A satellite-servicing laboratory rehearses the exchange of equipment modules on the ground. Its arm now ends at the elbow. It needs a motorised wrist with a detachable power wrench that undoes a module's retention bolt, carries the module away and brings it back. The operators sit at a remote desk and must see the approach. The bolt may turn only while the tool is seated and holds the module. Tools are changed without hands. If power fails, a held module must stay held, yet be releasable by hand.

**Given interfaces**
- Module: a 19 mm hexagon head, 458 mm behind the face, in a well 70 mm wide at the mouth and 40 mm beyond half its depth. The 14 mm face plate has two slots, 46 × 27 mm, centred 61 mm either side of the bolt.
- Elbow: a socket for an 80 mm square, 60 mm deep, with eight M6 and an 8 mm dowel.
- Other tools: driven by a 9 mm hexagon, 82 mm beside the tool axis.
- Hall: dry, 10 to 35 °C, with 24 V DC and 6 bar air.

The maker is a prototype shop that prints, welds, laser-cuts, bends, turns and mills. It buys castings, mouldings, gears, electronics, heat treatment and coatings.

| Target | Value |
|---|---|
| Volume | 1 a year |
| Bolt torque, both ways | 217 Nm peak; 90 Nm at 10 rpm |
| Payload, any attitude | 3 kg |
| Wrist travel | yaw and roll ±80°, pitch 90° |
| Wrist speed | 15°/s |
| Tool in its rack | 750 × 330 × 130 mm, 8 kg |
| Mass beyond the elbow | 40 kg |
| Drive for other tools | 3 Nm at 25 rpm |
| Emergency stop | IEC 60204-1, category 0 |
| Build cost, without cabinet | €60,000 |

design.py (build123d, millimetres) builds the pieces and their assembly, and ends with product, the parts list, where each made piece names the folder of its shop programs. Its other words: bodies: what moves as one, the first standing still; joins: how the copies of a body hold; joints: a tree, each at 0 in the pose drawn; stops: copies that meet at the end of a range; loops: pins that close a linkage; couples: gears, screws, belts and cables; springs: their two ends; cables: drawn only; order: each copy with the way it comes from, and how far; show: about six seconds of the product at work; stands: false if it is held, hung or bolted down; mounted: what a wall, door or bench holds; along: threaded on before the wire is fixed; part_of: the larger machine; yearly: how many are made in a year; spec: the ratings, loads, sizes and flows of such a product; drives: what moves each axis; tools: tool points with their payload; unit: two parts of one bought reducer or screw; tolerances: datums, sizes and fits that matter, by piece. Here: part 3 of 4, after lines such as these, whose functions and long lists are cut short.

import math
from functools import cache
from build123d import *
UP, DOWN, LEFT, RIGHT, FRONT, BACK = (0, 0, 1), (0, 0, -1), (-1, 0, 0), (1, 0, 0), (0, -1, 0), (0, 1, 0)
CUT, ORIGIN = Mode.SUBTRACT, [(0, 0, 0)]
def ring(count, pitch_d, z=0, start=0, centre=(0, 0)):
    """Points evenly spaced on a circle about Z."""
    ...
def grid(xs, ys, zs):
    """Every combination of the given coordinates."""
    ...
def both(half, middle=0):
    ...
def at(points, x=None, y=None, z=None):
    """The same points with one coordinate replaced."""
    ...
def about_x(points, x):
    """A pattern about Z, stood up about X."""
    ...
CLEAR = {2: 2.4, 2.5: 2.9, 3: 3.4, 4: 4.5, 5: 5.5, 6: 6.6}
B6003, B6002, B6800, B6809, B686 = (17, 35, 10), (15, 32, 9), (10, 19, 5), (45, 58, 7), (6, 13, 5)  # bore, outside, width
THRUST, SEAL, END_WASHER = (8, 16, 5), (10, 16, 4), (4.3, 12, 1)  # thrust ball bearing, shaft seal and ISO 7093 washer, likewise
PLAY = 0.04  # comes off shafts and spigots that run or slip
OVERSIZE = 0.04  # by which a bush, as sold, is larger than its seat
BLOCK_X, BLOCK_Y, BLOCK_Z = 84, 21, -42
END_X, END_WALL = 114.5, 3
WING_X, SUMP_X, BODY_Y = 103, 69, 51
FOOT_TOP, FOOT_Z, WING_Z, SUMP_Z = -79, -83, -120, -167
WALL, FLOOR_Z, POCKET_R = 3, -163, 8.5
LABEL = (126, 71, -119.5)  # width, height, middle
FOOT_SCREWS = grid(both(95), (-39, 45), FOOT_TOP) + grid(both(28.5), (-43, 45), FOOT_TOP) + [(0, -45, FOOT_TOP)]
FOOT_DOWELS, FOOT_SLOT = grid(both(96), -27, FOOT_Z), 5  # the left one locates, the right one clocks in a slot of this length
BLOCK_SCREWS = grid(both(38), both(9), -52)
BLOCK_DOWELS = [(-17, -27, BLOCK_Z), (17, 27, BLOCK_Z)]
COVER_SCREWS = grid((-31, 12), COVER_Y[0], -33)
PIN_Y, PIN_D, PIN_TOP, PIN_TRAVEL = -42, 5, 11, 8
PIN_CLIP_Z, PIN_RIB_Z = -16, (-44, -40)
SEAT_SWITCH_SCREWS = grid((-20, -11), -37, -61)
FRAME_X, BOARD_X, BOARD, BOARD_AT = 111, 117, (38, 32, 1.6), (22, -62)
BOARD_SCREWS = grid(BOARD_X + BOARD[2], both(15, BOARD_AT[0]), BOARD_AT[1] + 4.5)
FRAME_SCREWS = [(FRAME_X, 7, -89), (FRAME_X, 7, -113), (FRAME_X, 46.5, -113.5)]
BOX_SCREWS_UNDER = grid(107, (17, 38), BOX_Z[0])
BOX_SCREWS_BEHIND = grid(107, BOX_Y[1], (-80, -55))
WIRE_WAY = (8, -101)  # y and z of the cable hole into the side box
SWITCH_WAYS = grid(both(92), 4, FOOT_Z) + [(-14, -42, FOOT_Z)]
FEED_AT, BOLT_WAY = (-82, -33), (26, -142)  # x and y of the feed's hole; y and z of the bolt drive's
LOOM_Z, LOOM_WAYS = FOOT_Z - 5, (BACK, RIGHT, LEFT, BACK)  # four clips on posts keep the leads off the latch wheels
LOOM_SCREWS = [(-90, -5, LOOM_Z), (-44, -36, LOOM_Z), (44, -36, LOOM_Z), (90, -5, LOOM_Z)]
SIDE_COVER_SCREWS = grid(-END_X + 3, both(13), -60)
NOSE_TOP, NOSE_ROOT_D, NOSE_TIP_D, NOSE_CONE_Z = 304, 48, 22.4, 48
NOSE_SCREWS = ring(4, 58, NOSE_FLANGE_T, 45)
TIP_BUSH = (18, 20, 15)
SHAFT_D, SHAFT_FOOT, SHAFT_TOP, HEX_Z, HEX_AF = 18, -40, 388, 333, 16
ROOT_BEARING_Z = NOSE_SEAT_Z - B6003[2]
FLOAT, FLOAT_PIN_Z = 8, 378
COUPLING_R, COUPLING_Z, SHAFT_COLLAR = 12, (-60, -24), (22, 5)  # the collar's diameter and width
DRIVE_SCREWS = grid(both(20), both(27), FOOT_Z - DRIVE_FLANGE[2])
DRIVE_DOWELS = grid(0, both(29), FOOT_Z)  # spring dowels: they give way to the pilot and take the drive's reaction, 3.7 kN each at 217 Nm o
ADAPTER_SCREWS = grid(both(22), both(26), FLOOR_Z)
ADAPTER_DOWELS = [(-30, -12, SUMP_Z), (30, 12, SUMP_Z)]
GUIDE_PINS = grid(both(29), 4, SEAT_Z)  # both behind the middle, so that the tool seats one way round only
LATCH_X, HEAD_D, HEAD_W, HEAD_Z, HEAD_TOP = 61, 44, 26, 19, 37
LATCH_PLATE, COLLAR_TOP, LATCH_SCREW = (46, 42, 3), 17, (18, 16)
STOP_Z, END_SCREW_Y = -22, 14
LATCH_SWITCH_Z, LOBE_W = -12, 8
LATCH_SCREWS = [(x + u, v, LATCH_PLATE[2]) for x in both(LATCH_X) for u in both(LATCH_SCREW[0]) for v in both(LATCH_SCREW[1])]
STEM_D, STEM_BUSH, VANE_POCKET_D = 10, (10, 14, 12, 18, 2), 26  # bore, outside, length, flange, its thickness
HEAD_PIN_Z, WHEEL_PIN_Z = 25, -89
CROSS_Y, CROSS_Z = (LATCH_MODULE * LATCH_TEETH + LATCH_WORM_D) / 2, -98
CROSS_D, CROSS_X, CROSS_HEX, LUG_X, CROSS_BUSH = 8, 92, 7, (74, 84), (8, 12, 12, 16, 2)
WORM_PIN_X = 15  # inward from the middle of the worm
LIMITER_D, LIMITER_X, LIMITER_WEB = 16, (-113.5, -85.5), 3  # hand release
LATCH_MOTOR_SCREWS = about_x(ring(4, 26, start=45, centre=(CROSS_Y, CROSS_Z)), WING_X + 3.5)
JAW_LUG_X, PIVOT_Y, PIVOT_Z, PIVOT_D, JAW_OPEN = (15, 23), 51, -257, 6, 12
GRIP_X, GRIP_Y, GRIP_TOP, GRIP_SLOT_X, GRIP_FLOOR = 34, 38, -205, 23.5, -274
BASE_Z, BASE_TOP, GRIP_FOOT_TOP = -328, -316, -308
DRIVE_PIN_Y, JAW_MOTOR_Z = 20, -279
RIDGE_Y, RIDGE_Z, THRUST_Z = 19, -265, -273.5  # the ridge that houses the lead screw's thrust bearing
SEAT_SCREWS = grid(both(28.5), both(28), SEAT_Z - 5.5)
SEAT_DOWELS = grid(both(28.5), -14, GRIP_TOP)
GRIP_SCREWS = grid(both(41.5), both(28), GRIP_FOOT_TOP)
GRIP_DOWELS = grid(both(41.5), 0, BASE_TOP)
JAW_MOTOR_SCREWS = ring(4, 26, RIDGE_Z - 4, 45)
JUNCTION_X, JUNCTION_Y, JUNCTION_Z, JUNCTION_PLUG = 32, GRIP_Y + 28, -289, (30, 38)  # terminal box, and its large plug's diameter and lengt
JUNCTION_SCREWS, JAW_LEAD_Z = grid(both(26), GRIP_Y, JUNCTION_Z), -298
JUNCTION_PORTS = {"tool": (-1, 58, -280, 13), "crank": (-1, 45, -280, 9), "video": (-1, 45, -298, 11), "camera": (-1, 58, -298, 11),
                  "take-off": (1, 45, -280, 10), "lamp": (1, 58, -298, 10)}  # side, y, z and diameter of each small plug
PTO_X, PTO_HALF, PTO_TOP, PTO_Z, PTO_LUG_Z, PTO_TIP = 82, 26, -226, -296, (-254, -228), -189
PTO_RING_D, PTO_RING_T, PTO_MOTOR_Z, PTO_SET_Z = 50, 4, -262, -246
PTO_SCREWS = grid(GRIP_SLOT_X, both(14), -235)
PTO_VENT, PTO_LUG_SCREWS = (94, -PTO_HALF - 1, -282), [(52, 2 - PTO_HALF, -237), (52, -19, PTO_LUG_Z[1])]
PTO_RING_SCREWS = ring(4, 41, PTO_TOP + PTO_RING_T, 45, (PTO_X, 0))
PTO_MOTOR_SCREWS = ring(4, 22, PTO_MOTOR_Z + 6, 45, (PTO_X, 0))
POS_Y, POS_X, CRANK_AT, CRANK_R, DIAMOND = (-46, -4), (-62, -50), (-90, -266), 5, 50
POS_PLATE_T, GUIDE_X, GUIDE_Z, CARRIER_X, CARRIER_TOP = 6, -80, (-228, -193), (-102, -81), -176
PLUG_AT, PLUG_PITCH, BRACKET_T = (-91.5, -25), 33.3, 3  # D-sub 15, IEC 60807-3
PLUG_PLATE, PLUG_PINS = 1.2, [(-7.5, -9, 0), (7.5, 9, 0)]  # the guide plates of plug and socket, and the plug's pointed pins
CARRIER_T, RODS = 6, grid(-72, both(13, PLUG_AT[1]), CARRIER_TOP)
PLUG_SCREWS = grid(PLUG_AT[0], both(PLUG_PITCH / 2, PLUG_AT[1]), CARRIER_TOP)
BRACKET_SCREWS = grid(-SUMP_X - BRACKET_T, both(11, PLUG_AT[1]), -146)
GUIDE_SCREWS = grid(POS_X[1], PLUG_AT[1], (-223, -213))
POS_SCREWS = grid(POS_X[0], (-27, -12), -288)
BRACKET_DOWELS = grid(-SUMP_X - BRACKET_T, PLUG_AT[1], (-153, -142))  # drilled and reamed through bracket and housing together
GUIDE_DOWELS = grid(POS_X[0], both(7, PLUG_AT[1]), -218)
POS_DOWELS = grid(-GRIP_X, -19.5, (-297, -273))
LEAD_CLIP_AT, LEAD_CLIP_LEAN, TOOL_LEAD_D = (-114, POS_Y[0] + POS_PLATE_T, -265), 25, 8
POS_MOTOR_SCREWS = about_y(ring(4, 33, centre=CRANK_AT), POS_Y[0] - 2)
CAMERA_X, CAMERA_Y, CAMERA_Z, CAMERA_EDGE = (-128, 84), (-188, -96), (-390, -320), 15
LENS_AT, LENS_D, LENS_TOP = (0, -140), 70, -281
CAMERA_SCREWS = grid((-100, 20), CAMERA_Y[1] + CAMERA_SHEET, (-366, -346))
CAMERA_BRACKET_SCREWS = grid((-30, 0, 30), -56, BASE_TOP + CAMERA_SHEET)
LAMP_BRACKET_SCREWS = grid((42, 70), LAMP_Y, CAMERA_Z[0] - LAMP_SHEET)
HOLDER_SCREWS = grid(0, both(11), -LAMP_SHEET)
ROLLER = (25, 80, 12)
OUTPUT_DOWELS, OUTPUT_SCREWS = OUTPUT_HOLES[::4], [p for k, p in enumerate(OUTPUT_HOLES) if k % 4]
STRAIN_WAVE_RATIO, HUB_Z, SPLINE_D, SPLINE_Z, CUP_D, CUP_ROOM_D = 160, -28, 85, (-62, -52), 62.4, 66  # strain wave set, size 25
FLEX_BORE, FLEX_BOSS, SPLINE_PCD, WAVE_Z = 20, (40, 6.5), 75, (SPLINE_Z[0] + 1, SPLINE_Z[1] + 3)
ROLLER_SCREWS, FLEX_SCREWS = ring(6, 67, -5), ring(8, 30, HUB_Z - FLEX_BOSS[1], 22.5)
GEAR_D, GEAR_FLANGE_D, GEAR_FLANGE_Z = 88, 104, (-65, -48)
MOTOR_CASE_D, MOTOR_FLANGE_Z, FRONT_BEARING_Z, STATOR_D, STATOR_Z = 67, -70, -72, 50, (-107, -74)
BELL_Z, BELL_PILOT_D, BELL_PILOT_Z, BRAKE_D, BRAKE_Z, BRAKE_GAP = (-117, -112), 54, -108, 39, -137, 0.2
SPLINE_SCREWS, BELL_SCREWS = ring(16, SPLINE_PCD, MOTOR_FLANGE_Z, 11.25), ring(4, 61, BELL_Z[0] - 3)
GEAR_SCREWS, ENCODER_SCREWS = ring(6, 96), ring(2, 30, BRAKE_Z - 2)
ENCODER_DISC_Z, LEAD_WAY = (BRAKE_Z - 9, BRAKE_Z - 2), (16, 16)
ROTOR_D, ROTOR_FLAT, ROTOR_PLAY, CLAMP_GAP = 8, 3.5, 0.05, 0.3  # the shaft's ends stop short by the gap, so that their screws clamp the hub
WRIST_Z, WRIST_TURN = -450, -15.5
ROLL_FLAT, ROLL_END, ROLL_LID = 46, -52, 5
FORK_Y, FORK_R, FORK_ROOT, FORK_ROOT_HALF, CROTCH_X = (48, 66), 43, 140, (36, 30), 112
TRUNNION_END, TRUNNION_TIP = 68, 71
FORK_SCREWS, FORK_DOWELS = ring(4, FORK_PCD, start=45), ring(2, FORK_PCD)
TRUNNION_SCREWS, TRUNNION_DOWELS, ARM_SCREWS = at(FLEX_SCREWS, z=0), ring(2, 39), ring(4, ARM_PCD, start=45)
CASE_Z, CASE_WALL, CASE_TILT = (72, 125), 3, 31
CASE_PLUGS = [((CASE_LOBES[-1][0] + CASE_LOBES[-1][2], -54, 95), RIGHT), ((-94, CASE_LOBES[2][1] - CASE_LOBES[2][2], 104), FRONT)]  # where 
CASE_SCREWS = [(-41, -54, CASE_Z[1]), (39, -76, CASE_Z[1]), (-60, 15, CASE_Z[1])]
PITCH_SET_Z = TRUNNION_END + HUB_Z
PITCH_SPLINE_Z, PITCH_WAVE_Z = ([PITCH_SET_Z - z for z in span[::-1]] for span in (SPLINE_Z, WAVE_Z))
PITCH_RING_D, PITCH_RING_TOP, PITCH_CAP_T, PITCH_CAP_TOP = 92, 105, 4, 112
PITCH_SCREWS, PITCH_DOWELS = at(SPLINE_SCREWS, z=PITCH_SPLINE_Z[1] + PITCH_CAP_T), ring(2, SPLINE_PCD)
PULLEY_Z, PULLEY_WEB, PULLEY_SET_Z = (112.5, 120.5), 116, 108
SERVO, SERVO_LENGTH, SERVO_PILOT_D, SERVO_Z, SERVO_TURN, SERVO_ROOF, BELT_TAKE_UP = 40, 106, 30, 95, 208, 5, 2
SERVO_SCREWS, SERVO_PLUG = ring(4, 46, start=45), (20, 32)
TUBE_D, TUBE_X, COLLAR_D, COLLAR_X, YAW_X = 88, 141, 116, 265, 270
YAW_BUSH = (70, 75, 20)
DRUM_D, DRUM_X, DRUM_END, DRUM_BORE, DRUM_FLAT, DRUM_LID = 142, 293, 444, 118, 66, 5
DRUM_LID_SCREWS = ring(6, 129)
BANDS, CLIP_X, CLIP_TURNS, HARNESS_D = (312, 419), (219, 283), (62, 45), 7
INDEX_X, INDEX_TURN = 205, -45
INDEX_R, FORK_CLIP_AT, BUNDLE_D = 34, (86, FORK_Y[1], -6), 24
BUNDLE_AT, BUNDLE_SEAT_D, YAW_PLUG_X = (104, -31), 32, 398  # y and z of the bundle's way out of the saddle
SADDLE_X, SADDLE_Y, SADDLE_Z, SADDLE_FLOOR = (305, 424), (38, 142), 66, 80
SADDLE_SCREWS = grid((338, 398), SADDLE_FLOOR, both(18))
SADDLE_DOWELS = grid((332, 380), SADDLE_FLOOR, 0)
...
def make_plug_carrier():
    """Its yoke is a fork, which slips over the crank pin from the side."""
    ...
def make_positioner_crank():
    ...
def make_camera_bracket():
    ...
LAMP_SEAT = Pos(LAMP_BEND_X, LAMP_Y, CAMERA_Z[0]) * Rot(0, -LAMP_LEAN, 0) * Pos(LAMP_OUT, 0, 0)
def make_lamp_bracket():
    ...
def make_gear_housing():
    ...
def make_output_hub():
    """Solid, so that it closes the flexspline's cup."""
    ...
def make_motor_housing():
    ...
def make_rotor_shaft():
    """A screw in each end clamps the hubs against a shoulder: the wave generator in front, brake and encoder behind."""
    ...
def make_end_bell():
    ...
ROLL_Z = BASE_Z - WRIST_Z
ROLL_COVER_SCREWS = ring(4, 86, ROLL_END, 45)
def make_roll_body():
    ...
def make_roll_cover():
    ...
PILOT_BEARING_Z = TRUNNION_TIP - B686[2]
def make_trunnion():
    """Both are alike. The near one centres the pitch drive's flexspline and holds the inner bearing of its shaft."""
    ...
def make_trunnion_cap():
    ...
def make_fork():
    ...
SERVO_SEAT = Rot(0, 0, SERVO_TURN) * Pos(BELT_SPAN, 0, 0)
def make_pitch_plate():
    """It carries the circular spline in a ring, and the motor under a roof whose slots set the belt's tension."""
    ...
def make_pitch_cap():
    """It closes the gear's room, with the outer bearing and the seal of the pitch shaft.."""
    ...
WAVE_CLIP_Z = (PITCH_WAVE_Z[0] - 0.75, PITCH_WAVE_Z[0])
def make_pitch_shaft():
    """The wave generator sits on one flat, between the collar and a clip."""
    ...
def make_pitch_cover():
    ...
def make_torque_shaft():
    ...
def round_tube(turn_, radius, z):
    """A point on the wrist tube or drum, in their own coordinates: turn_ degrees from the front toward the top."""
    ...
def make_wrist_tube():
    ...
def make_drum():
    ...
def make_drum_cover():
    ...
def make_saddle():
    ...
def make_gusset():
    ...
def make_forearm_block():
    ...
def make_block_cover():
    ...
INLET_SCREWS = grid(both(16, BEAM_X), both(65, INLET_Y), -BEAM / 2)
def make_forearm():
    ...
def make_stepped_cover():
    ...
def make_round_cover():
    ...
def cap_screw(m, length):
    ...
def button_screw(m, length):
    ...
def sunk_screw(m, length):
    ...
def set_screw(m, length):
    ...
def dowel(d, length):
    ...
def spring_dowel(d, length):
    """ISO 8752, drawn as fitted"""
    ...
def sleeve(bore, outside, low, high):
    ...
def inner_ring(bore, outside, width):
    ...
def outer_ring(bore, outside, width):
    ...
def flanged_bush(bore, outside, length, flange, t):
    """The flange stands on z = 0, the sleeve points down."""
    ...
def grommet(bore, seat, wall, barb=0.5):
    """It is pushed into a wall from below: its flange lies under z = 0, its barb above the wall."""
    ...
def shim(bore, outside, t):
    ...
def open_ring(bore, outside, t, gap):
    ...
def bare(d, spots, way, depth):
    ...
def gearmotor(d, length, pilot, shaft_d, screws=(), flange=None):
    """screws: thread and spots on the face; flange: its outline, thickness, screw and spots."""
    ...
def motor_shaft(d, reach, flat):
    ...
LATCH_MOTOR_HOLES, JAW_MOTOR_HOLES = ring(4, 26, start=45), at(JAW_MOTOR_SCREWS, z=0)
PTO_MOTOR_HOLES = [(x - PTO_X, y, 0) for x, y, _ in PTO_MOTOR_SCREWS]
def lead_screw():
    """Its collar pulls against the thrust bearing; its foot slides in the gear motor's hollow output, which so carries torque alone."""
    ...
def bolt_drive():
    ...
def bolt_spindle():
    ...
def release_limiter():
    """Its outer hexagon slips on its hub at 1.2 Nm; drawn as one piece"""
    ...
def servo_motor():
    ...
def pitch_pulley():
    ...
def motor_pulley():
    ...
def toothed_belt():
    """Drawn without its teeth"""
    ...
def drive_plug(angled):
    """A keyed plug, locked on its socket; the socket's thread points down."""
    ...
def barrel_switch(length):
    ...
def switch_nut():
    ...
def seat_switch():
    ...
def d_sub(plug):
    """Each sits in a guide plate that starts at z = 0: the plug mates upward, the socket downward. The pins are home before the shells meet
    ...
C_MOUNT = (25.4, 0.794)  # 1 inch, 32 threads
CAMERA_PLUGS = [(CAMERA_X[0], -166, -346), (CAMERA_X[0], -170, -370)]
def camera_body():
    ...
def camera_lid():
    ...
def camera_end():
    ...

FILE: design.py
def camera_plug():
    with BuildPart() as part:
        turn([(0, -6), (5, -6), (5, 0), (7.5, 0), (7.5, 13, 1), (5, 13), (4, 22), (0, 22)])
    return part.part


def lens_cell():
    high = LENS_TOP - CAMERA_Z[1]
    with BuildPart() as part:
        turn([(0, -6), (C_MOUNT[0] / 2, -6), (C_MOUNT[0] / 2, 0), (LENS_D / 2 + 1, 0), (LENS_D / 2 + 1, 7, 1), (29, 7), (29, high), (30.5, high), (30.5, high + 1.2, 0.5), (26, high + 1.2), (24, high - 7), (10, high - 3, -40), (0, high - 3)])
    return part.part


def lens_ring():
    high = LENS_TOP - CAMERA_Z[1]
    with BuildPart() as part:
        turn([(29, 7), (LENS_D / 2, 7), (LENS_D / 2, high, -2.5), (29, high)])
        post(10, [ring(1, LENS_D - 4, high - 8, -62)[0]], ring(1, 2, start=-62)[0], 6)
    return part.part


E26 = (26, 3.629)  # IEC 60061 lamp thread


def lamp_holder():
    with BuildPart() as part:
        turn([(0, 0), (21.5, 0, -3), (21.5, 44, -2), (18, 44), (18, 49, -2), (E26[0] / 2, 49), (E26[0] / 2, 27), (0, 27)])
        bare(4, at(HOLDER_SCREWS, z=0), UP, 9)
    return part.part


def lamp_base():
    with BuildPart() as part:
        turn([(0, 27), (E26[0] / 2, 27, 3), (E26[0] / 2, 68), (0, 68)])
    return part.part


def lamp_bulb():
    with BuildPart() as part:
        turn([(0, 68), (17, 68, -2), (24, 80, -30), (34, 101, -30), (37, 112, -2.5), (16, 117, -70), (0, 117)])
    return part.part


def roller_inner():
    with BuildPart() as part:
        turn([(ROLLER[0] / 2, -ROLLER[2], 0.3), (26.5, -ROLLER[2]), (26.5, 0), (ROLLER[0] / 2, 0, 0.3)])
        bare(CLEAR[5], OUTPUT_SCREWS, DOWN, ROLLER[2])
        bare(5, OUTPUT_DOWELS, DOWN, ROLLER[2])
    return part.part


def roller_outer():
    with BuildPart() as part:
        turn([(26.6, -ROLLER[2]), (ROLLER[1] / 2, -ROLLER[2], 0.5), (ROLLER[1] / 2, -0.5, 0.5), (26.6, -0.5)])
        passed(4, at(ROLLER_SCREWS, z=0), DOWN, ROLLER[2], -ROLLER_SCREWS[0][2])
    return part.part


@cache
def flexspline():
    boss, r, hub, rim = FLEX_SCREWS[0][2], CUP_D / 2, FLEX_BOSS[0] / 2 + 0.5, SPLINE_Z[0] + 0.5
    with BuildPart() as part:
        turn([(FLEX_BORE / 2, HUB_Z), (hub, HUB_Z), (hub, HUB_Z - 1), (r, HUB_Z - 1, -1.5), (r, rim), (r - 0.8, rim), (r - 0.8, HUB_Z - 1.8, -0.7), (hub, HUB_Z - 1.8), (hub, boss), (FLEX_BORE / 2, boss)])
        bare(CLEAR[6], FLEX_SCREWS, UP, FLEX_BOSS[1])
    return part.part


@cache
def circular_spline():
    r = CUP_D / 2 + 0.1
    with BuildPart() as part:
        turn([(r, SPLINE_Z[0]), (SPLINE_D / 2, SPLINE_Z[0], 0.3), (SPLINE_D / 2, SPLINE_Z[1], 0.3), (r, SPLINE_Z[1])])
        bare(CLEAR[4], at(SPLINE_SCREWS, z=SPLINE_Z[0]), UP, SPLINE_Z[1] - SPLINE_Z[0])
    return part.part


def on_flat(points, top=None):
    """A turned hub whose bore has a flat for the shaft."""
    with BuildPart() as part:
        turn(points)
        block((ROTOR_FLAT, 4.5), both(3), (min(p[1] for p in points), top or max(p[1] for p in points)))
    return part.part


@cache
def wave_generator():
    r, (low, high) = CUP_D / 2 - 0.9, WAVE_Z
    return on_flat([(ROTOR_D / 2, low), (r, low), (r, SPLINE_Z[1]), (10, SPLINE_Z[1]), (10, high), (ROTOR_D / 2, high)])


def brake_disc():
    """Its hub runs through the brake and spaces the encoder's disc."""
    high, low = BELL_Z[0] - BRAKE_GAP, BELL_Z[0] - 7 + BRAKE_GAP
    return on_flat([(ROTOR_D / 2, ENCODER_DISC_Z[1]), (6, ENCODER_DISC_Z[1]), (6, low), (16, low), (16, high), (ROTOR_D / 2, high)])


def encoder_disc():
    low, high = ENCODER_DISC_Z
    return on_flat([(ROTOR_D / 2, low), (10, low), (10, low + 1), (6, low + 1), (6, high), (ROTOR_D / 2, high)])


def brake_body():
    r, flange = MOTOR_CASE_D / 2, BELL_SCREWS[0][2]
    with BuildPart() as part:
        turn([(16.5, BELL_Z[0]), (r, BELL_Z[0]), (r, flange), (BRAKE_D / 2, flange), (BRAKE_D / 2, BRAKE_Z), (6.5, BRAKE_Z), (6.5, BELL_Z[0] - 7), (16.5, BELL_Z[0] - 7)])
        bare(CLEAR[3], BELL_SCREWS, UP, 3)
        bare(4.6, [(*LEAD_WAY, flange)], UP, 3)
        bare(2.5, at(ENCODER_SCREWS, z=BRAKE_Z), UP, 6)
    return part.part


def encoder_body():
    with BuildPart() as part:
        slab(belt([(x, y, 3.5) for x, y, _ in ENCODER_SCREWS]), "Z", (ENCODER_SCREWS[0][2], BRAKE_Z))
        post(24, [(0, 0, BRAKE_Z)], DOWN, 13)
        bare(21, [(0, 0, BRAKE_Z)], DOWN, 11)
        bare(END_WASHER[1] + 1, [(0, 0, BRAKE_Z)], DOWN, 13)
        bare(CLEAR[2.5], ENCODER_SCREWS, UP, 2)
    return part.part


def standoff():
    high = CASE_Z[1] - CASE_WALL - CASE_Z[0]
    with BuildPart() as part:
        turn([(0, -5), (1.5, -5), (1.5, 0), (3.3, 0), (3.3, high), (1.5, high), (1.5, high - 8), (0, high - 8)])
        flats(6, 5.5, (0, high), 5)
    return part.part


def blanking_plug():
    with BuildPart() as part:
        turn([(0, -1), (8.8, -1), (8.8, -7), (9.6, -7), (10.4, -CASE_WALL - 0.1), (9.95, -CASE_WALL - 0.1), (9.95, 0), (14, 0), (14, 6, -2), (0, 6)])
    return part.part


CLIP_EYE = (-9, 7.5)  # along the harness, and from the seat to the harness


@cache
def harness_clip(d):
    x, z = CLIP_EYE[0], CLIP_EYE[1] + d / 2
    with BuildPart() as part:
        block((x - 5, 5), both(5), (0, 1.5), 1)
        block((x - 5, x + 4), both(3), (0, z))
        post(d + 4, [(x - 5, 0, z)], RIGHT, 9)
        bare(d + 0.6, [(x - 5, 0, z)], RIGHT, 9)
        bare(CLEAR[4], [(0, 0, 0)], UP, 1.5)
    return part.part


INDEX_SCREWS = grid(both(10), 0, 19)


def index_switch():
    """Its foot is turned up beside it as a guard."""
    with BuildPart() as part:
        block(both(16), both(13), (0, 24), 3)
        slab(outline([(12, 0), (22, 0, 3), (22, 24), (19, 24), (19, 3), (12, 3)]), "Y", both(13))
        post(4, grid((-1, 5, 11), -13, 4), FRONT, 1.5)
        passed(3, at(INDEX_SCREWS, z=24), DOWN, 24, 24 - INDEX_SCREWS[0][2])
    return part.part


@cache
def tie_mount(size):
    with BuildPart() as part:
        block(both(size / 2), both(size / 2), (0, 1.2), 1.5)
        block(both(size / 3), both(size / 3), (0, 4.6), 1)
        block(both(size), both(1.7), (1.2, 3.6), mode=CUT)
        block(both(1.7), both(size), (1.2, 3.6), mode=CUT)
    return part.part


def terminal_box():
    """With its plugs on."""
    with BuildPart() as part:
        block(both(JUNCTION_X), (GRIP_Y, JUNCTION_Y), both(18, JUNCTION_Z), 3, "Y")
        post(JUNCTION_PLUG[0], [(0, JUNCTION_Y, JUNCTION_Z)], BACK, JUNCTION_PLUG[1])
        for side, y, z, d in JUNCTION_PORTS.values():
            post(d, [(side * JUNCTION_X, y, z)], (side, 0, 0), 12)
        bare(CLEAR[3], JUNCTION_SCREWS, BACK, JUNCTION_Y - GRIP_Y)
    return part.part


def inlet_connector():
    """Its mouth faces down, free for the cabinet's plug; the arm's cables end on its back, inside the forearm."""
    x, y = INLET_CUT[0] / 2 - 0.5, INLET_CUT[1] / 2 - 0.5
    with BuildPart() as part:
        block(both(21.5), both(70), (-4, 0), 4)
        block(both(21.5), both(60), (-28, -4), 4)
        block(both(x), both(y), (0, INLET_DEPTH), 4.2)
        block(both(x + 1), both(y + 1), (-28, -12), 3, mode=CUT)
        for k in range(6):
            block(both(15), both(6.5, 14.6 * (k - 2.5)), (-26, -12), 1)
        bare(CLEAR[4], [(x - BEAM_X, y - INLET_Y, 0) for x, y, _ in INLET_SCREWS], DOWN, 4)
    return part.part


# ---- Frames
TOOL = Pos(0, 0, DECK)
WRIST = TOOL * Pos(0, 0, WRIST_Z) * Rot(0, 0, WRIST_TURN)
DRUM = WRIST * Rot(0, 90, 0)
NEAR, FAR = WRIST * Rot(90, 0, 0), WRIST * Rot(-90, 0, 0)
CASE = NEAR * Rot(0, 0, CASE_TILT)
YAW = WRIST * Pos(YAW_X, 0, 0) * Rot(0, -90, 0)
FIXED, OUTPUT = (YAW, WRIST * Pos(0, 0, ROLL_Z)), (YAW, TOOL * Pos(0, 0, BASE_Z))  # the two cartridges: yaw, roll
LATCHES = [TOOL * Pos(x, 0, 0) for x in both(LATCH_X)]
LAMP = TOOL * LAMP_SEAT


def facing(origin, z_dir, x_dir=None):
    return Plane(origin, x_dir=x_dir, z_dir=z_dir).location


CROSS = TOOL * facing((0, CROSS_Y, CROSS_Z), RIGHT, FRONT)
PITCH_SET, SERVO_AT = Pos(0, 0, PITCH_SET_Z) * Rot(180, 0, 0), CASE * SERVO_SEAT
PLUG_SEATS = [CASE * facing(spot, way) for spot, way in CASE_PLUGS]
LOOM_CLIPS = [TOOL * facing(spot, DOWN, way) for spot, way in zip(LOOM_SCREWS, LOOM_WAYS)]
CRANK = TOOL * Pos(CRANK_AT[0], 0, CRANK_AT[1]) * Rot(-90, 0, 0)
LEAD_CLIP = TOOL * facing(LEAD_CLIP_AT, BACK, Vector(DOWN).rotate(Axis.Y, -LEAD_CLIP_LEAN))
TAKEOFF = TOOL * Pos(PTO_X, 0, 0)
STEP_COVER, ROUND_COVER = (WRIST * Pos(x, *centre) * Rot(0, -90, 0) for x, centre in ((SADDLE_X[0], STEP_COVER_AT), (END_BLOCK_X[0], ROUND_COVER_AT)))
CLIPS = [DRUM * facing(round_tube(turn_, d / 2, x), round_tube(turn_, 1, 0), UP) for d, x, turn_ in zip((TUBE_D, COLLAR_D), CLIP_X, CLIP_TURNS)]
CLIPS.append(WRIST * facing((*BEAM_CLIP_AT, BEAM / 2), UP, BACK))

TIES = [WRIST * Pos(*spot, END_BLOCK_Z + LID_T) for spot in TIE_MOUNTS] + [STEP_COVER * Rot(0, 0, TIE_FLAT[0]) * facing((TIE_FLAT[1], 0, TIE_FLAT[2] + 10.5), RIGHT, UP)]
FORK_CLIP = WRIST * facing(FORK_CLIP_AT, BACK, RIGHT)
INDEX = DRUM * facing(round_tube(INDEX_TURN, TUBE_D / 2, INDEX_X), round_tube(INDEX_TURN, 1, 0), UP)


def driven(screw, spots, way, *frames):
    """Screws that bear at the spots and point along the way, in each frame."""
    return [frame * facing(p, -Vector(way)) * screw for frame in frames for p in spots]


def stuck(part, spots, way, *frames):
    """Pins and the like that start at the spots and run along the way."""
    return [frame * facing(p, way) * part for frame in frames for p in spots]


def each(part, frames, local=Pos()):
    return [frame * local * part for frame in frames]


if __name__ == "__main__":
    gusset, trunnion, jaw, end_piece, end_washer = make_gusset(), make_trunnion(), make_jaw(), make_end_piece(), shim(*END_WASHER)
    rotor_bearings = [frame * Pos(0, 0, z) for frame in FIXED for z in (FRONT_BEARING_Z, BELL_PILOT_Z - B6800[2])]
    rotor_ends = [frame * facing((0, 0, z), way) for frame in FIXED for z, way in ((WAVE_Z[1], UP), (ENCODER_DISC_Z[0], DOWN))]
    trunnion_bearings = [frame * Pos(0, 0, FORK_Y[1] - B6809[2]) for frame in (NEAR, FAR)]
    halves = (TOOL, TOOL * Rot(0, 0, 180))
    crank_flange = (Circle(19), 2, 2.5, ring(4, 33))
    assembly = Compound(children=[
        WRIST * make_forearm(),  # Forearm-1
        WRIST * make_forearm_block(),  # Forearm block-1
        WRIST * Pos(0, 0, END_BLOCK_Z) * make_block_cover(),  # Block cover-1
        *driven(button_screw(3, 6), LID_SCREWS, DOWN, WRIST),  # Block cover screw
        *driven(button_screw(3, 6), EARTH_SCREWS, DOWN, WRIST),  # Earth screw
        *each(tie_mount(19), TIES[::2]),  # Tie mount
        TIES[1] * tie_mount(13),  # Small tie mount-1
        WRIST * make_saddle(),  # Saddle-1
        *[WRIST * Pos(0, 0, z) * gusset for z in (SADDLE_Z, -SADDLE_Z - GUSSET_T)],  # Gusset
        STEP_COVER * make_stepped_cover(),  # Stepped cover-1
        ROUND_COVER * make_round_cover(),  # Round cover-1
        DRUM * make_drum(),  # Drum-1
        DRUM * Pos(0, 0, DRUM_END) * make_drum_cover(),  # Drum cover-1
        DRUM * make_wrist_tube(),  # Wrist tube-1
        DRUM * Pos(0, 0, TUBE_X) * sleeve(YAW_BUSH[0], YAW_BUSH[1] + 2 * OVERSIZE, 0, YAW_BUSH[2]),  # Yaw bush-1
        DRUM * make_torque_shaft(),  # Torque shaft-1
        INDEX * Pos(0, 0, INDEX_R - 3.5 - TUBE_D / 2) * dowel(6, 3),  # Index magnet-1
        *[DRUM * Pos(0, 0, x) * sleeve(DRUM_D, DRUM_D + 1.6, -1.5, 1.5) for x in BANDS],  # Drum band
        *each(harness_clip(HARNESS_D), CLIPS),  # Harness clip
        INDEX * index_switch(),  # Index switch-1
        WRIST * Pos(BEAM_X, INLET_Y, -BEAM / 2) * inlet_connector(),  # Inlet connector-1
        WRIST * facing((*INDEX_WAY, BEAM / 2), DOWN) * grommet(HARNESS_D, 12, BEAM_WALL),  # Forearm grommet-1
        WRIST * facing((SADDLE_X[0], *BUNDLE_AT), RIGHT) * grommet(BUNDLE_D, BUNDLE_SEAT_D, 14, barb=0),  # Bundle bush-1
        WRIST * facing((YAW_PLUG_X, DRUM_FLAT, 0), BACK) * drive_plug(False),  # Yaw plug-1
        *driven(cap_screw(6, 20), BEAM_SCREWS, DOWN, WRIST) + driven(cap_screw(6, 20), at(BEAM_SCREWS, z=-BEAM_SCREWS[0][2]), UP, WRIST),  # Forearm screw
        *driven(cap_screw(6, 40), END_BLOCK_SCREWS, FRONT, WRIST),  # Forearm block screw
        *driven(cap_screw(6, 25), SADDLE_SCREWS, FRONT, WRIST),  # Saddle screw
        *stuck(dowel(8, 20), SADDLE_DOWELS, FRONT, WRIST),  # Saddle dowel
        *driven(cap_screw(6, 12), GUSSET_SCREWS, DOWN, WRIST) + driven(cap_screw(6, 12), at(GUSSET_SCREWS, z=-GUSSET_SCREWS[0][2]), UP, WRIST),  # Gusset screw
        *driven(cap_screw(4, 45), STEP_COVER_SCREWS, DOWN, STEP_COVER),  # Stepped cover screw
        *driven(cap_screw(4, 20), ROUND_COVER_SCREWS, DOWN, ROUND_COVER),  # Round cover screw
        *driven(button_screw(4, 12), at(DRUM_LID_SCREWS, z=DRUM_END + DRUM_LID), DOWN, DRUM),  # Drum cover screw
        *driven(cap_screw(4, 50), at(GEAR_SCREWS, z=GEAR_FLANGE_Z[0]), UP, YAW),  # Yaw drive screw
        *driven(button_screw(4, 6), [(0, 0, 1.5)], DOWN, *CLIPS),  # Clip screw
        *driven(cap_screw(3, 25), INDEX_SCREWS, DOWN, INDEX),  # Index switch screw
        *driven(cap_screw(4, 10), at(INLET_SCREWS, z=-BEAM / 2 - 4), UP, WRIST),  # Inlet screw

        *each(make_gear_housing(), FIXED),  # Gear housing
        *each(roller_outer(), FIXED),  # Output bearing outer
        *each(roller_inner(), OUTPUT),  # Output bearing inner
        *each(make_output_hub(), OUTPUT),  # Output hub
        *stuck(dowel(5, 26), at(OUTPUT_DOWELS, z=-20), UP, *OUTPUT),  # Output dowel
        *each(flexspline(), OUTPUT),  # Flexspline
        *each(circular_spline(), FIXED),  # Circular spline
        *each(wave_generator(), FIXED),  # Wave generator
        *each(make_motor_housing(), FIXED),  # Motor housing
        *each(sleeve(*SEAL[:2], -SEAL[2], 0), FIXED, Pos(0, 0, SPLINE_Z[0])),  # Shaft seal
        *each(sleeve(30, STATOR_D, *STATOR_Z), FIXED),  # Stator
        *each(sleeve(16, 29, STATOR_Z[0] + 3, STATOR_Z[1] - 3), FIXED),  # Rotor
        *each(make_rotor_shaft(), FIXED),  # Rotor shaft
        *each(inner_ring(*B6800), rotor_bearings),  # Rotor bearing inner
        *each(outer_ring(*B6800), rotor_bearings),  # Rotor bearing outer
        *each(make_end_bell(), FIXED),  # End bell
        *each(sleeve(4.4, 6.5, BELL_Z[0], BELL_PILOT_Z), FIXED, Pos(*LEAD_WAY)),  # Lead bush
        *each(brake_body(), FIXED),  # Brake
        *each(brake_disc(), FIXED),  # Brake disc
        *each(encoder_body(), FIXED),  # Encoder
        *each(encoder_disc(), FIXED),  # Encoder disc
        *each(end_washer, rotor_ends),  # Rotor washer
        *each(cap_screw(4, 10), rotor_ends, Pos(0, 0, END_WASHER[2])),  # Rotor screw
        *driven(cap_screw(4, 16), ROLLER_SCREWS, DOWN, *FIXED),  # Output bearing screw
        *driven(cap_screw(6, 16), FLEX_SCREWS, UP, *OUTPUT),  # Flexspline screw
        *driven(cap_screw(4, 30), SPLINE_SCREWS, UP, *FIXED),  # Spline screw
        *driven(cap_screw(3, 16), BELL_SCREWS, UP, *FIXED),  # Brake screw
        *driven(cap_screw(2.5, 6), ENCODER_SCREWS, UP, *FIXED),  # Encoder screw
        *driven(cap_screw(5, 30), at(OUTPUT_SCREWS, z=9), DOWN, OUTPUT[0]) + driven(cap_screw(5, 30), at(OUTPUT_SCREWS, z=6.5), DOWN, OUTPUT[1]),  # Output screw

        WRIST * make_fork(),  # Fork-1
        *driven(cap_screw(6, 40), about_x(FORK_SCREWS, CROTCH_X), RIGHT, WRIST),  # Fork screw
        *stuck(dowel(5, 16), about_x(FORK_DOWELS, FORK_ROOT - 8), RIGHT, WRIST),  # Fork dowel
        FORK_CLIP * harness_clip(BUNDLE_D),  # Fork clip-1
        *driven(button_screw(4, 6), [(0, 0, 1.5)], DOWN, FORK_CLIP),  # Fork clip screw
        *each(outer_ring(*B6809), trunnion_bearings),  # Trunnion bearing outer
        *each(inner_ring(*B6809), trunnion_bearings),  # Trunnion bearing inner
        *each(trunnion, (NEAR, FAR)),  # Trunnion
        FAR * Rot(0, 0, -CASE_TILT) * make_trunnion_cap(),  # Trunnion cap-1
        *driven(cap_screw(5, 16), at(ARM_SCREWS, z=CASE_Z[0]), DOWN, FAR * Rot(0, 0, -CASE_TILT)),  # Arm screw
        *driven(cap_screw(6, 30), at(TRUNNION_SCREWS, z=TRUNNION_END), DOWN, FAR),  # Trunnion screw
        *stuck(dowel(5, 14), at(TRUNNION_DOWELS, z=ROLL_FLAT - 7), UP, NEAR, FAR),  # Trunnion dowel
        *stuck(dowel(5, 16), at(PITCH_DOWELS, z=FORK_Y[1] - 8), UP, CASE),  # Plate dowel
        CASE * make_pitch_plate(),  # Pitch plate-1
        NEAR * PITCH_SET * flexspline(),  # Pitch flexspline-1
        *driven(cap_screw(6, 40), FLEX_SCREWS, UP, NEAR * PITCH_SET),  # Pitch flexspline screw
        CASE * PITCH_SET * circular_spline(),  # Pitch spline-1
        CASE * PITCH_SET * wave_generator(),  # Pitch wave generator-1
        CASE * make_pitch_shaft(),  # Pitch shaft-1
        CASE * Pos(0, 0, WAVE_CLIP_Z[1] - 0.7) * Rot(0, 0, 90) * open_ring(6, 12, 0.7, 5.3),  # Wave generator clip-1
        CASE * Pos(0, 0, PILOT_BEARING_Z) * inner_ring(*B686),  # Pilot bearing inner-1
        CASE * Pos(0, 0, PILOT_BEARING_Z) * outer_ring(*B686),  # Pilot bearing outer-1
        CASE * Pos(0, 0, PITCH_SPLINE_Z[1]) * inner_ring(*B6800),  # Cap bearing inner-1
        CASE * Pos(0, 0, PITCH_SPLINE_Z[1]) * outer_ring(*B6800),  # Cap bearing outer-1
        CASE * make_pitch_cap(),  # Pitch cap-1
        CASE * Pos(0, 0, PITCH_CAP_TOP) * sleeve(*SEAL[:2], -SEAL[2], 0),  # Pitch seal-1
        *driven(cap_screw(4, 50), PITCH_SCREWS, DOWN, CASE),  # Pitch spline screw
        CASE * pitch_pulley(),  # Pitch pulley-1
        CASE * Pos(0, 0, PULLEY_WEB) * end_washer,  # Pulley washer-1
        CASE * Pos(0, 0, PULLEY_WEB + END_WASHER[2]) * cap_screw(4, 10),  # Pulley screw-1
        SERVO_AT * Pos(0, 0, SERVO_Z) * servo_motor(),  # Pitch motor-1
        SERVO_AT * Pos(0, 0, SERVO_Z) * motor_shaft(ROTOR_D, 25, ROTOR_FLAT),  # Pitch motor shaft-1
        *driven(cap_screw(4, 12), at(SERVO_SCREWS, z=SERVO_Z + SERVO_ROOF), DOWN, SERVO_AT),  # Pitch motor screw
        SERVO_AT * motor_pulley(),  # Motor pulley-1
        SERVO_AT * facing((ROTOR_FLAT + 4, 0, PULLEY_SET_Z), RIGHT) * set_screw(3, 4),  # Pulley set screw-1
        CASE * Rot(0, 0, SERVO_TURN) * toothed_belt(),  # Pitch belt-1
        *stuck(standoff(), at(CASE_SCREWS, z=CASE_Z[0]), UP, CASE),  # Standoff
        CASE * make_pitch_cover(),  # Pitch cover-1
        *driven(sunk_screw(3, 8), CASE_SCREWS, DOWN, CASE),  # Pitch cover screw
        *each(blanking_plug(), PLUG_SEATS),  # Blanking plug
        WRIST * make_roll_body(),  # Roll body-1
        WRIST * Pos(0, 0, ROLL_END - ROLL_LID) * make_roll_cover(),  # Roll cover-1
        WRIST * facing((*LEAD_WAY, ROLL_END - ROLL_LID), DOWN, RIGHT) * drive_plug(True),  # Roll plug-1
        *driven(button_screw(4, 12), at(ROLL_COVER_SCREWS, z=ROLL_END - ROLL_LID), UP, WRIST),  # Roll cover screw
        *driven(cap_screw(4, 25), at(GEAR_SCREWS, z=GEAR_FLANGE_Z[1]), DOWN, FIXED[1]),  # Roll drive screw

        TOOL * make_gripper_base(),  # Gripper base-1
        TOOL * make_gripper_body(),  # Gripper body-1
        *driven(cap_screw(5, 16), GRIP_SCREWS, DOWN, TOOL),  # Gripper screw
        *stuck(dowel(4, 12), at(GRIP_DOWELS, z=BASE_TOP - 6), UP, TOOL),  # Gripper dowel
        TOOL * terminal_box(),  # Terminal box-1
        *driven(cap_screw(3, 35), at(JUNCTION_SCREWS, y=JUNCTION_Y), FRONT, TOOL),  # Terminal box screw
        TOOL * make_gripper_seat(),  # Gripper seat-1
        *driven(cap_screw(5, 12), SEAT_SCREWS, DOWN, TOOL),  # Seat screw
        *stuck(dowel(4, 12), at(SEAT_DOWELS, z=GRIP_TOP - 6), UP, TOOL),  # Seat dowel
        *stuck(dowel(8, 18), at(GUIDE_PINS, z=GRIP_TOP), UP, TOOL),  # Guide pin
        TOOL * Pos(0, 0, JAW_MOTOR_Z) * gearmotor(34, 35, THRUST[1] - PLAY, 8, (3, JAW_MOTOR_HOLES)),  # Jaw motor-1
        TOOL * Pos(0, 0, JAW_MOTOR_Z) * lead_screw(),  # Lead screw-1
        TOOL * Pos(0, 0, THRUST_Z) * shim(THRUST[0], THRUST[1] - 0.4, THRUST[2] / 2),  # Thrust bearing inner-1
        TOOL * Pos(0, 0, THRUST_Z + THRUST[2] / 2) * shim(THRUST[0] + 0.4, THRUST[1], THRUST[2] / 2),  # Thrust bearing outer-1
        *driven(cap_screw(3, 16), JAW_MOTOR_SCREWS, DOWN, TOOL),  # Jaw motor screw
        TOOL * Pos(0, 0, PIVOT_Z) * make_crosshead(),  # Crosshead-1
        *stuck(dowel(5, 45), grid(-22.5, both(DRIVE_PIN_Y), PIVOT_Z), RIGHT, TOOL),  # Drive pin
        *each(jaw, halves),  # Jaw
        *stuck(dowel(PIVOT_D, 70), grid(-35, both(PIVOT_Y), PIVOT_Z), RIGHT, TOOL),  # Jaw pin
        TOOL * make_takeoff_housing(),  # Take-off housing-1
        *driven(cap_screw(5, 20), PTO_SCREWS, RIGHT, TOOL),  # Take-off screw
        *driven(button_screw(3, 4), PTO_LUG_SCREWS[:1], BACK, TOOL) + driven(button_screw(3, 4), PTO_LUG_SCREWS[1:], DOWN, TOOL),  # Lug screw
        TAKEOFF * Pos(0, 0, PTO_MOTOR_Z) * gearmotor(36, 88, 14, 6, (3, PTO_MOTOR_HOLES)),  # Take-off motor-1
        TAKEOFF * Pos(0, 0, PTO_MOTOR_Z) * Rot(0, 0, 90) * motor_shaft(6, 22, 2.5),  # Take-off motor shaft-1
        *driven(cap_screw(3, 12), PTO_MOTOR_SCREWS, DOWN, TOOL),  # Take-off motor screw
        TAKEOFF * make_takeoff_spindle(),  # Take-off spindle-1
        TAKEOFF * facing((0, 6.5, PTO_SET_Z), BACK) * set_screw(4, 4),  # Spindle set screw-1
        TAKEOFF * Pos(0, 0, PTO_TOP - B6002[2]) * inner_ring(*B6002),  # Spindle bearing inner-1
        TAKEOFF * Pos(0, 0, PTO_TOP - B6002[2]) * outer_ring(*B6002),  # Spindle bearing outer-1
        TAKEOFF * Pos(0, 0, PTO_TOP) * make_takeoff_ring(),  # Take-off ring-1
        *driven(sunk_screw(3, 10), PTO_RING_SCREWS, DOWN, TOOL),  # Ring screw
        TOOL * make_positioner_frame(),  # Positioner frame-1
        *driven(cap_screw(5, 35), POS_SCREWS, RIGHT, TOOL),  # Positioner screw
        *stuck(dowel(4, 12), at(POS_DOWELS, x=-GRIP_X - 6), RIGHT, TOOL),  # Positioner dowel
        LEAD_CLIP * harness_clip(TOOL_LEAD_D),  # Lead clip-1
        *driven(button_screw(4, 6), [(0, 0, 1.5)], DOWN, LEAD_CLIP),  # Lead clip screw
        TOOL * make_positioner_guide(),  # Positioner guide-1
        *driven(cap_screw(4, 20), GUIDE_SCREWS, LEFT, TOOL),  # Guide screw
        *stuck(dowel(3, 16), at(GUIDE_DOWELS, x=POS_X[0] - 6), RIGHT, TOOL),  # Guide dowel
        CRANK * Pos(0, 0, POS_Y[0]) * gearmotor(26, 19, 8, 3, flange=crank_flange),  # Crank motor-1
        CRANK * Pos(0, 0, POS_Y[0]) * Rot(0, 0, 90) * motor_shaft(3, 14, 1.2),  # Crank motor shaft-1
        *driven(cap_screw(2.5, 8), POS_MOTOR_SCREWS, BACK, TOOL),  # Crank motor screw
        CRANK * Pos(0, 0, CRANK_Y[0]) * make_positioner_crank(),  # Positioner crank-1
        CRANK * facing((0, 7.2, sum(CRANK_Y) / 2), BACK) * set_screw(3, 6),  # Crank set screw-1
        CRANK * Pos(0, -CRANK_R, CRANK_Y[0]) * dowel(4, 14),  # Crank pin-1
        TOOL * make_plug_carrier(),  # Plug carrier-1
        *stuck(dowel(6, 50), RODS, DOWN, TOOL),  # Guide rod
        TOOL * Pos(*PLUG_AT, CARRIER_TOP) * d_sub(True),  # Tool plug-1
        *driven(button_screw(3, 6), at(PLUG_SCREWS, z=CARRIER_TOP + PLUG_PLATE), DOWN, TOOL),  # Plug screw
        TOOL * make_camera_bracket(),  # Camera bracket-1
        *driven(cap_screw(5, 12), CAMERA_BRACKET_SCREWS, DOWN, TOOL),  # Camera bracket screw
        TOOL * camera_body(),  # Camera-1
        TOOL * camera_lid(),  # Camera lid-1
        TOOL * camera_end(),  # Camera end-1
        *driven(cap_screw(5, 12), CAMERA_SCREWS, FRONT, TOOL),  # Camera screw
        *stuck(camera_plug(), CAMERA_PLUGS, LEFT, TOOL),  # Camera plug
        TOOL * Pos(*LENS_AT, CAMERA_Z[1]) * lens_cell(),  # Lens-1
        TOOL * Pos(*LENS_AT, CAMERA_Z[1]) * lens_ring(),  # Lens ring-1
        TOOL * make_lamp_bracket(),  # Lamp bracket-1
        *driven(button_screw(4, 10), LAMP_BRACKET_SCREWS, UP, TOOL) + driven(button_screw(4, 10), HOLDER_SCREWS, UP, LAMP),  # Lamp screw
        LAMP * lamp_holder(),  # Lamp holder-1
        LAMP * lamp_base(),  # Lamp base-1
        LAMP * lamp_bulb(),  # Lamp-1

        TOOL * make_lower_housing(),  # Lower housing-1
        TOOL * facing((0, -BODY_Y, LABEL[2]), FRONT, RIGHT) * make_label_plate(),  # Label plate-1
        TOOL * Pos(*FEED_AT, WING_Z) * grommet(4.5, 9, WALL),  # Tool grommet-1
        TOOL * facing((-SUMP_X, *BOLT_WAY), RIGHT) * grommet(5.5, 9, WALL),  # Bolt lead grommet-1
        TOOL * make_adapter(),  # Adapter-1
        *driven(cap_screw(6, 16), ADAPTER_SCREWS, DOWN, TOOL),  # Adapter screw
        *stuck(dowel(6, 12), at(ADAPTER_DOWELS, z=FLOOR_Z), DOWN, TOOL),  # Adapter dowel
        TOOL * bolt_drive(),  # Bolt drive-1
        TOOL * bolt_spindle(),  # Bolt spindle-1
        *driven(cap_screw(5, 16), DRIVE_SCREWS, UP, TOOL),  # Bolt drive screw
        *stuck(spring_dowel(6, 12), at(DRIVE_DOWELS, z=DRIVE_SCREWS[0][2]), UP, TOOL),  # Bolt drive dowel
        TOOL * make_square_coupling(),  # Square coupling-1
        TOOL * make_middle_housing(),  # Middle housing-1
        *driven(cap_screw(4, 12), FOOT_SCREWS, DOWN, TOOL),  # Foot screw
        *stuck(dowel(4, 10), at(FOOT_DOWELS, z=FOOT_TOP), DOWN, TOOL),  # Foot dowel
        *each(harness_clip(HARNESS_D), LOOM_CLIPS),  # Loom clip
        *driven(button_screw(4, 6), [(0, 0, 1.5)], DOWN, *LOOM_CLIPS),  # Loom clip screw
        *stuck(grommet(2.5, 5, FOOT_TOP - FOOT_Z), at(SWITCH_WAYS, z=FOOT_TOP), DOWN, TOOL),  # Switch grommet
        TOOL * make_cross_block(),  # Cross block-1
        *driven(cap_screw(5, 20), BLOCK_SCREWS, UP, TOOL),  # Cross block screw
        *stuck(dowel(4, 12), at(BLOCK_DOWELS, z=BLOCK_Z - 6), UP, TOOL),  # Cross block dowel
        *each(end_piece, halves, Pos(BLOCK_X, 0, BLOCK_Z / 2)),  # End piece
        *driven(button_screw(4, 40), grid(END_X, both(END_SCREW_Y), BLOCK_Z / 2), LEFT, *halves),  # End screw
        TOOL * make_side_cover(),  # Side cover-1
        *driven(cap_screw(3, 35), SIDE_COVER_SCREWS, RIGHT, TOOL),  # Side cover screw
        *stuck(barrel_switch(22), [(LATCH_X + VANE_POCKET_D / 2, 0, LATCH_SWITCH_Z)], RIGHT, *halves),  # Latch switch
        *stuck(switch_nut(), [(BLOCK_X, 0, LATCH_SWITCH_Z)], RIGHT, *halves),  # Switch nut
        TOOL * make_long_shaft(),  # Long shaft-1
        TOOL * Pos(0, 0, ROOT_BEARING_Z) * inner_ring(*B6003),  # Root bearing inner-1
        TOOL * Pos(0, 0, ROOT_BEARING_Z) * outer_ring(*B6003),  # Root bearing outer-1
        TOOL * Pos(0, 0, ROOT_BEARING_Z - SHAFT_COLLAR[1]) * make_shaft_collar(),  # Shaft collar-1
        TOOL * make_nose(),  # Nose-1
        *driven(cap_screw(5, 12), NOSE_SCREWS, DOWN, TOOL),  # Nose screw
        TOOL * Pos(0, 0, NOSE_TOP) * sleeve(TIP_BUSH[0], TIP_BUSH[1] + OVERSIZE, -TIP_BUSH[2], 0),  # Tip bush-1
        TOOL * make_socket(),  # Socket-1
        TOOL * Pos(0, 0, SHAFT_TOP) * make_socket_spring(),  # Socket spring-1
        TOOL * facing((-15, 0, FLOAT_PIN_Z), RIGHT, UP) * open_ring(2.4, 4, 30, 0.3),  # Socket pin-1
        *each(make_latch_base(), LATCHES),  # Latch base
        *driven(button_screw(4, 10), LATCH_SCREWS, DOWN, TOOL),  # Latch base screw
        *each(flanged_bush(*STEM_BUSH), LATCHES, Pos(0, 0, COLLAR_TOP)) + each(flanged_bush(*STEM_BUSH), LATCHES, facing((0, 0, FOOT_Z), DOWN)),  # Stem bush
        *each(make_latch_stem(), LATCHES),  # Latch stem
        *each(make_latch_head(), LATCHES),  # Latch head
        *stuck(dowel(3, 24), [(0, -12, HEAD_PIN_Z)], BACK, *LATCHES),  # Head pin
        *each(make_latch_vane(), LATCHES, Pos(0, 0, STOP_Z)),  # Latch vane
        *stuck(dowel(3, 18), [(0, -7, STOP_Z)], BACK, *LATCHES) + stuck(dowel(3, 18), [(0, -9, WHEEL_PIN_Z)], BACK, *LATCHES),  # Stem pin
        *driven(button_screw(5, 12), [(0, -BLOCK_Y, STOP_Z)], BACK, *LATCHES),  # Stop screw
        *each(make_latch_wheel(), LATCHES, Pos(0, 0, CROSS_Z)),  # Latch wheel
        *each(make_latch_worm(), (CROSS * Rot(180, 0, 0), CROSS), Pos(0, 0, LATCH_X)),  # Latch worm
        *stuck(dowel(3, 14), grid(-7, 0, both(LATCH_X - WORM_PIN_X)), RIGHT, CROSS),  # Worm pin
        CROSS * make_cross_shaft(),  # Cross shaft-1
        *each(flanged_bush(*CROSS_BUSH), (CROSS * Rot(180, 0, 0), CROSS), facing((0, 0, LUG_X[0]), DOWN)),  # Cross shaft bush
        CROSS * release_limiter(),  # Release limiter-1
        *driven(cap_screw(3, 10), [(0, 0, -CROSS_X - LIMITER_WEB)], UP, CROSS),  # Limiter screw-1
        CROSS * make_motor_coupling(),  # Motor coupling-1
        CROSS * facing((6.5, 0, COUPLING_SET_X), RIGHT) * set_screw(3, 4),  # Coupling set screw-1
        CROSS * Pos(0, 0, FRAME_X) * Rot(180, 0, 0) * gearmotor(32, 62, 16, 6, (3, LATCH_MOTOR_HOLES)),  # Latch motor-1
        CROSS * Pos(0, 0, FRAME_X) * Rot(180, 0, 0) * motor_shaft(6, 14, 2.5),  # Latch motor shaft-1
        *driven(cap_screw(3, 10), LATCH_MOTOR_SCREWS, RIGHT, TOOL),  # Latch motor screw
        TOOL * make_side_frame(),  # Side frame-1
        *driven(cap_screw(4, 16), FRAME_SCREWS, LEFT, TOOL),  # Side frame screw
        TOOL * facing((FRAME_X, *WIRE_WAY), LEFT) * grommet(10, 12, FRAME_X - WING_X + 7),  # Wire bush-1
        TOOL * facing((BOARD_X, *BOARD_AT), RIGHT, BACK) * make_interlock_board(),  # Interlock board-1
        *driven(cap_screw(3, 8), BOARD_SCREWS, LEFT, TOOL),  # Board screw
        TOOL * make_side_box(),  # Side box-1

        *driven(button_screw(3, 6), BOX_SCREWS_UNDER, UP, TOOL) + driven(button_screw(3, 6), BOX_SCREWS_BEHIND, FRONT, TOOL),  # Side box screw
        TOOL * make_front_cover(),  # Front cover-1
        *driven(button_screw(4, 25), COVER_SCREWS, BACK, TOOL),  # Short cover screw
        TOOL * Pos(0, PIN_Y, 0) * make_contact_pin(),  # Contact pin-1
        TOOL * Pos(0, PIN_Y, PIN_CLIP_Z - 0.7) * open_ring(4, 9, 0.7, 3.4),  # Pin clip-1
        TOOL * Pos(0, PIN_Y, PIN_RIB_Z[1]) * make_pin_spring(),  # Pin spring-1
        TOOL * seat_switch(),  # Seat switch-1
        *driven(cap_screw(2.5, 10), SEAT_SWITCH_SCREWS, FRONT, TOOL),  # Seat switch screw
        TOOL * make_connector_bracket(),  # Connector bracket-1
        *driven(button_screw(4, 10), BRACKET_SCREWS, RIGHT, TOOL),  # Connector bracket screw
        *stuck(dowel(3, 8), BRACKET_DOWELS, RIGHT, TOOL),  # Connector bracket dowel
        TOOL * Pos(*PLUG_AT, SUMP_Z) * d_sub(False),  # Tool socket-1
        *driven(button_screw(3, 4), at(PLUG_SCREWS, z=SUMP_Z - PLUG_PLATE), UP, TOOL),  # Tool socket screw
    ])


# ---- The product
BLUE, WHITE, BLACK, BRIGHT = "#58b4cc paint", "#e4e8e0 paint", "#16181a paint", "aluminium"
JET, GOLD, SMOKE = "#16181a anodised aluminium", "#c8923c anodised aluminium", "#5a5048 anodised aluminium"
SLEEVED, DARK, PALE = "#b8b4a0 plastic", "black rubber", "#dcd8c8 plastic"
AL, AL_HARD, AL_SHEET = "aluminium 6061-T6", "aluminium 7075-T6", "aluminium 5052-H32"
STAINLESS, CUTLERY, ALLOY, BRONZE = "stainless steel 303", "stainless steel 420", "alloy steel 42CrMo4", "phosphor bronze"

MADE = {  # copies, material, finish
    "Forearm": (1, AL, WHITE), "Forearm block": (1, AL, WHITE), "Block cover": (1, AL_SHEET, WHITE), "Saddle": (1, AL, WHITE), "Gusset": (2, AL_SHEET, WHITE),
    "Stepped cover": (1, AL, WHITE), "Round cover": (1, AL, WHITE), "Drum": (1, AL, WHITE), "Drum cover": (1, AL_SHEET, WHITE),
    "Wrist tube": (1, AL, WHITE), "Torque shaft": (1, AL_HARD, BRIGHT), "Gear housing": (2, AL, WHITE), "Output hub": (2, ALLOY, "blackened steel"),
    "Motor housing": (2, AL, BRIGHT), "Rotor shaft": (2, STAINLESS, "stainless steel"), "End bell": (2, AL, BRIGHT), "Fork": (1, AL, WHITE),
    "Trunnion": (2, AL_HARD, BRIGHT), "Trunnion cap": (1, AL, WHITE), "Pitch plate": (1, AL, WHITE),
    "Pitch cap": (1, AL, BRIGHT), "Pitch shaft": (1, STAINLESS, "stainless steel"), "Pitch cover": (1, AL, WHITE),
    "Roll body": (1, AL, WHITE), "Roll cover": (1, AL_SHEET, WHITE),
    "Gripper base": (1, AL, JET), "Gripper body": (1, AL, JET), "Gripper seat": (1, AL_HARD, BRIGHT), "Crosshead": (1, BRONZE, "bronze"),
    "Jaw": (2, AL_HARD, BRIGHT), "Take-off housing": (1, AL, GOLD), "Take-off spindle": (1, STAINLESS, "stainless steel"), "Take-off ring": (1, AL, BRIGHT),
    "Positioner frame": (1, AL, GOLD), "Positioner guide": (1, AL, BRIGHT), "Positioner crank": (1, STAINLESS, "stainless steel"), "Plug carrier": (1, AL, GOLD),
    "Camera bracket": (1, AL_SHEET, BLACK), "Lamp bracket": (1, AL_SHEET, "#8a6a4c paint"),
    "Lower housing": (1, AL, BLUE), "Label plate": (1, AL_SHEET, "#f0eee4 paint"), "Adapter": (1, AL_HARD, SMOKE), "Shaft collar": (1, STAINLESS, "stainless steel"),
    "Square coupling": (1, CUTLERY, "blackened steel"), "Middle housing": (1, AL, BLUE), "Cross block": (1, AL, BLUE), "End piece": (2, AL, BLUE), "Side cover": (1, AL, BLUE),
    "Long shaft": (1, CUTLERY, "stainless steel"), "Nose": (1, AL, JET), "Socket": (1, CUTLERY, "blackened steel"),
    "Socket spring": (1, "stainless steel 304", "stainless steel"), "Latch base": (2, AL_HARD, JET), "Latch stem": (2, STAINLESS, "stainless steel"),
    "Latch head": (2, AL_HARD, JET), "Latch vane": (2, CUTLERY, "blackened steel"), "Latch wheel": (2, BRONZE, "bronze"),
    "Latch worm": (2, STAINLESS, "stainless steel"), "Cross shaft": (1, STAINLESS, "stainless steel"), "Motor coupling": (1, STAINLESS, "stainless steel"),
    "Side frame": (1, AL, BLUE), "Interlock board": (1, "FR4", "green plastic"), "Side box": (1, AL, BLUE), "Front cover": (1, AL, BLUE),
    "Contact pin": (1, CUTLERY, "stainless steel"), "Pin spring": (1, "stainless steel 304", "stainless steel"), "Connector bracket": (1, AL_SHEET, BLUE),
}

# Screws are of grade 12.9 in wrist and gripper and of stainless A4-80 in the tool, whose root bearing is stainless too; all go in with thread locker. Listed by size alone
STANDARD = {  # copies, size
    "Forearm screw": (4, "ISO4762 M6x20"), "Forearm block screw": (4, "ISO4762 M6x40"), "Saddle screw": (4, "ISO4762 M6x25"), "Gusset screw": (4, "ISO4762 M6x12"),
    "Stepped cover screw": (3, "ISO4762 M4x45"), "Round cover screw": (3, "ISO4762 M4x20"), "Drum cover screw": (6, "ISO7380 M4x12"), "Yaw drive screw": (6, "ISO4762 M4x50"),
    "Clip screw": (3, "ISO7380 M4x6"), "Index switch screw": (2, "ISO4762 M3x25"), "Inlet screw": (4, "ISO4762 M4x10"), "Rotor screw": (4, "ISO4762 M4x10"), "Output dowel": (4, "ISO2338 5x26"),
    "Rotor bearing inner": (4, "BEARING 6800"), "Rotor bearing outer": (4, "BEARING 6800"), "Output bearing screw": (12, "ISO4762 M4x16"),
    "Flexspline screw": (16, "ISO4762 M6x16"), "Spline screw": (32, "ISO4762 M4x30"), "Brake screw": (8, "ISO4762 M3x16"), "Encoder screw": (4, "ISO4762 M2.5x6"),
    "Output screw": (12, "ISO4762 M5x30"), "Fork screw": (4, "ISO4762 M6x40"), "Fork dowel": (2, "ISO2338 5x16"), "Arm screw": (4, "ISO4762 M5x16"),
    "Pitch flexspline screw": (8, "ISO4762 M6x40"), "Pitch spline screw": (16, "ISO4762 M4x50"), "Trunnion screw": (8, "ISO4762 M6x30"), "Trunnion dowel": (4, "ISO2338 5x14"),
    "Pilot bearing inner": (1, "BEARING 686"), "Pilot bearing outer": (1, "BEARING 686"), "Cap bearing inner": (1, "BEARING 6800"), "Cap bearing outer": (1, "BEARING 6800"),
    "Wave generator clip": (1, "DIN6799 6"), "Pulley screw": (1, "ISO4762 M4x10"), "Pulley set screw": (1, "ISO4026 M3x4"), "Pitch motor screw": (4, "ISO4762 M4x12"),
    "Plate dowel": (2, "ISO2338 5x16"), "Pitch cover screw": (3, "ISO10642 M3x8"),
    "Roll cover screw": (4, "ISO7380 M4x12"), "Roll drive screw": (6, "ISO4762 M4x25"), "Seat dowel": (2, "ISO2338 4x12"), "Positioner dowel": (2, "ISO2338 4x12"), "Guide dowel": (2, "ISO2338 3x16"),
    "Gripper screw": (4, "ISO4762 M5x16"), "Gripper dowel": (2, "ISO2338 4x12"), "Seat screw": (4, "ISO4762 M5x12"), "Guide pin": (2, "ISO2338 8x18"),
    "Jaw motor screw": (4, "ISO4762 M3x16"), "Drive pin": (2, "ISO2338 5x45"), "Jaw pin": (2, "ISO2338 6x70"), "Take-off screw": (2, "ISO4762 M5x20"),
    "Take-off motor screw": (4, "ISO4762 M3x12"), "Spindle set screw": (1, "ISO4026 M4x4"), "Spindle bearing inner": (1, "BEARING 6002"),
    "Spindle bearing outer": (1, "BEARING 6002"), "Ring screw": (4, "ISO10642 M3x10"), "Positioner screw": (2, "ISO4762 M5x35"), "Guide screw": (2, "ISO4762 M4x20"),
    "Crank motor screw": (4, "ISO4762 M2.5x8"), "Crank set screw": (1, "ISO4026 M3x6"), "Crank pin": (1, "ISO2338 4x14"), "Guide rod": (2, "ISO2338 6x50"),
    "Plug screw": (2, "ISO7380 M3x6"), "Camera bracket screw": (3, "ISO4762 M5x12"), "Camera screw": (4, "ISO4762 M5x12"), "Lamp screw": (4, "ISO7380 M4x10"),
    "Adapter screw": (4, "ISO4762 M6x16"), "Adapter dowel": (2, "ISO2338 6x12"), "Bolt drive screw": (4, "ISO4762 M5x16"),
    "Index magnet": (1, "MAGNET 6x3"), "Saddle dowel": (2, "ISO2338 8x20"), "Fork clip screw": (1, "ISO7380 M4x6"), "Loom clip screw": (4, "ISO7380 M4x6"),
    "Foot screw": (9, "ISO4762 M4x12"), "Foot dowel": (2, "ISO2338 4x10"), "Cross block screw": (4, "ISO4762 M5x20"), "Cross block dowel": (2, "ISO2338 4x12"),
    "End screw": (4, "ISO7380 M4x40"), "Root bearing inner": (1, "BEARING 6003"), "Root bearing outer": (1, "BEARING 6003"), "Nose screw": (4, "ISO4762 M5x12"),
    "Latch base screw": (8, "ISO7380 M4x10"), "Head pin": (2, "ISO2338 3x24"), "Stem pin": (4, "ISO2338 3x18"), "Stop screw": (2, "ISO7380 M5x12"),
    "Worm pin": (2, "ISO2338 3x14"), "Coupling set screw": (1, "ISO4026 M3x4"), "Latch motor screw": (4, "ISO4762 M3x10"), "Side frame screw": (3, "ISO4762 M4x16"),
    "Board screw": (2, "ISO4762 M3x8"), "Side box screw": (4, "ISO7380 M3x6"), "Short cover screw": (2, "ISO7380 M4x25"),
    "Pin clip": (1, "DIN6799 4"), "Seat switch screw": (2, "ISO4762 M2.5x10"), "Connector bracket screw": (2, "ISO7380 M4x10"), "Tool socket screw": (2, "ISO7380 M3x4"),
    "Side cover screw": (2, "ISO4762 M3x35"), "Terminal box screw": (2, "ISO4762 M3x35"), "Connector bracket dowel": (2, "ISO2338 3x8"), "Limiter screw": (1, "ISO4762 M3x10"),
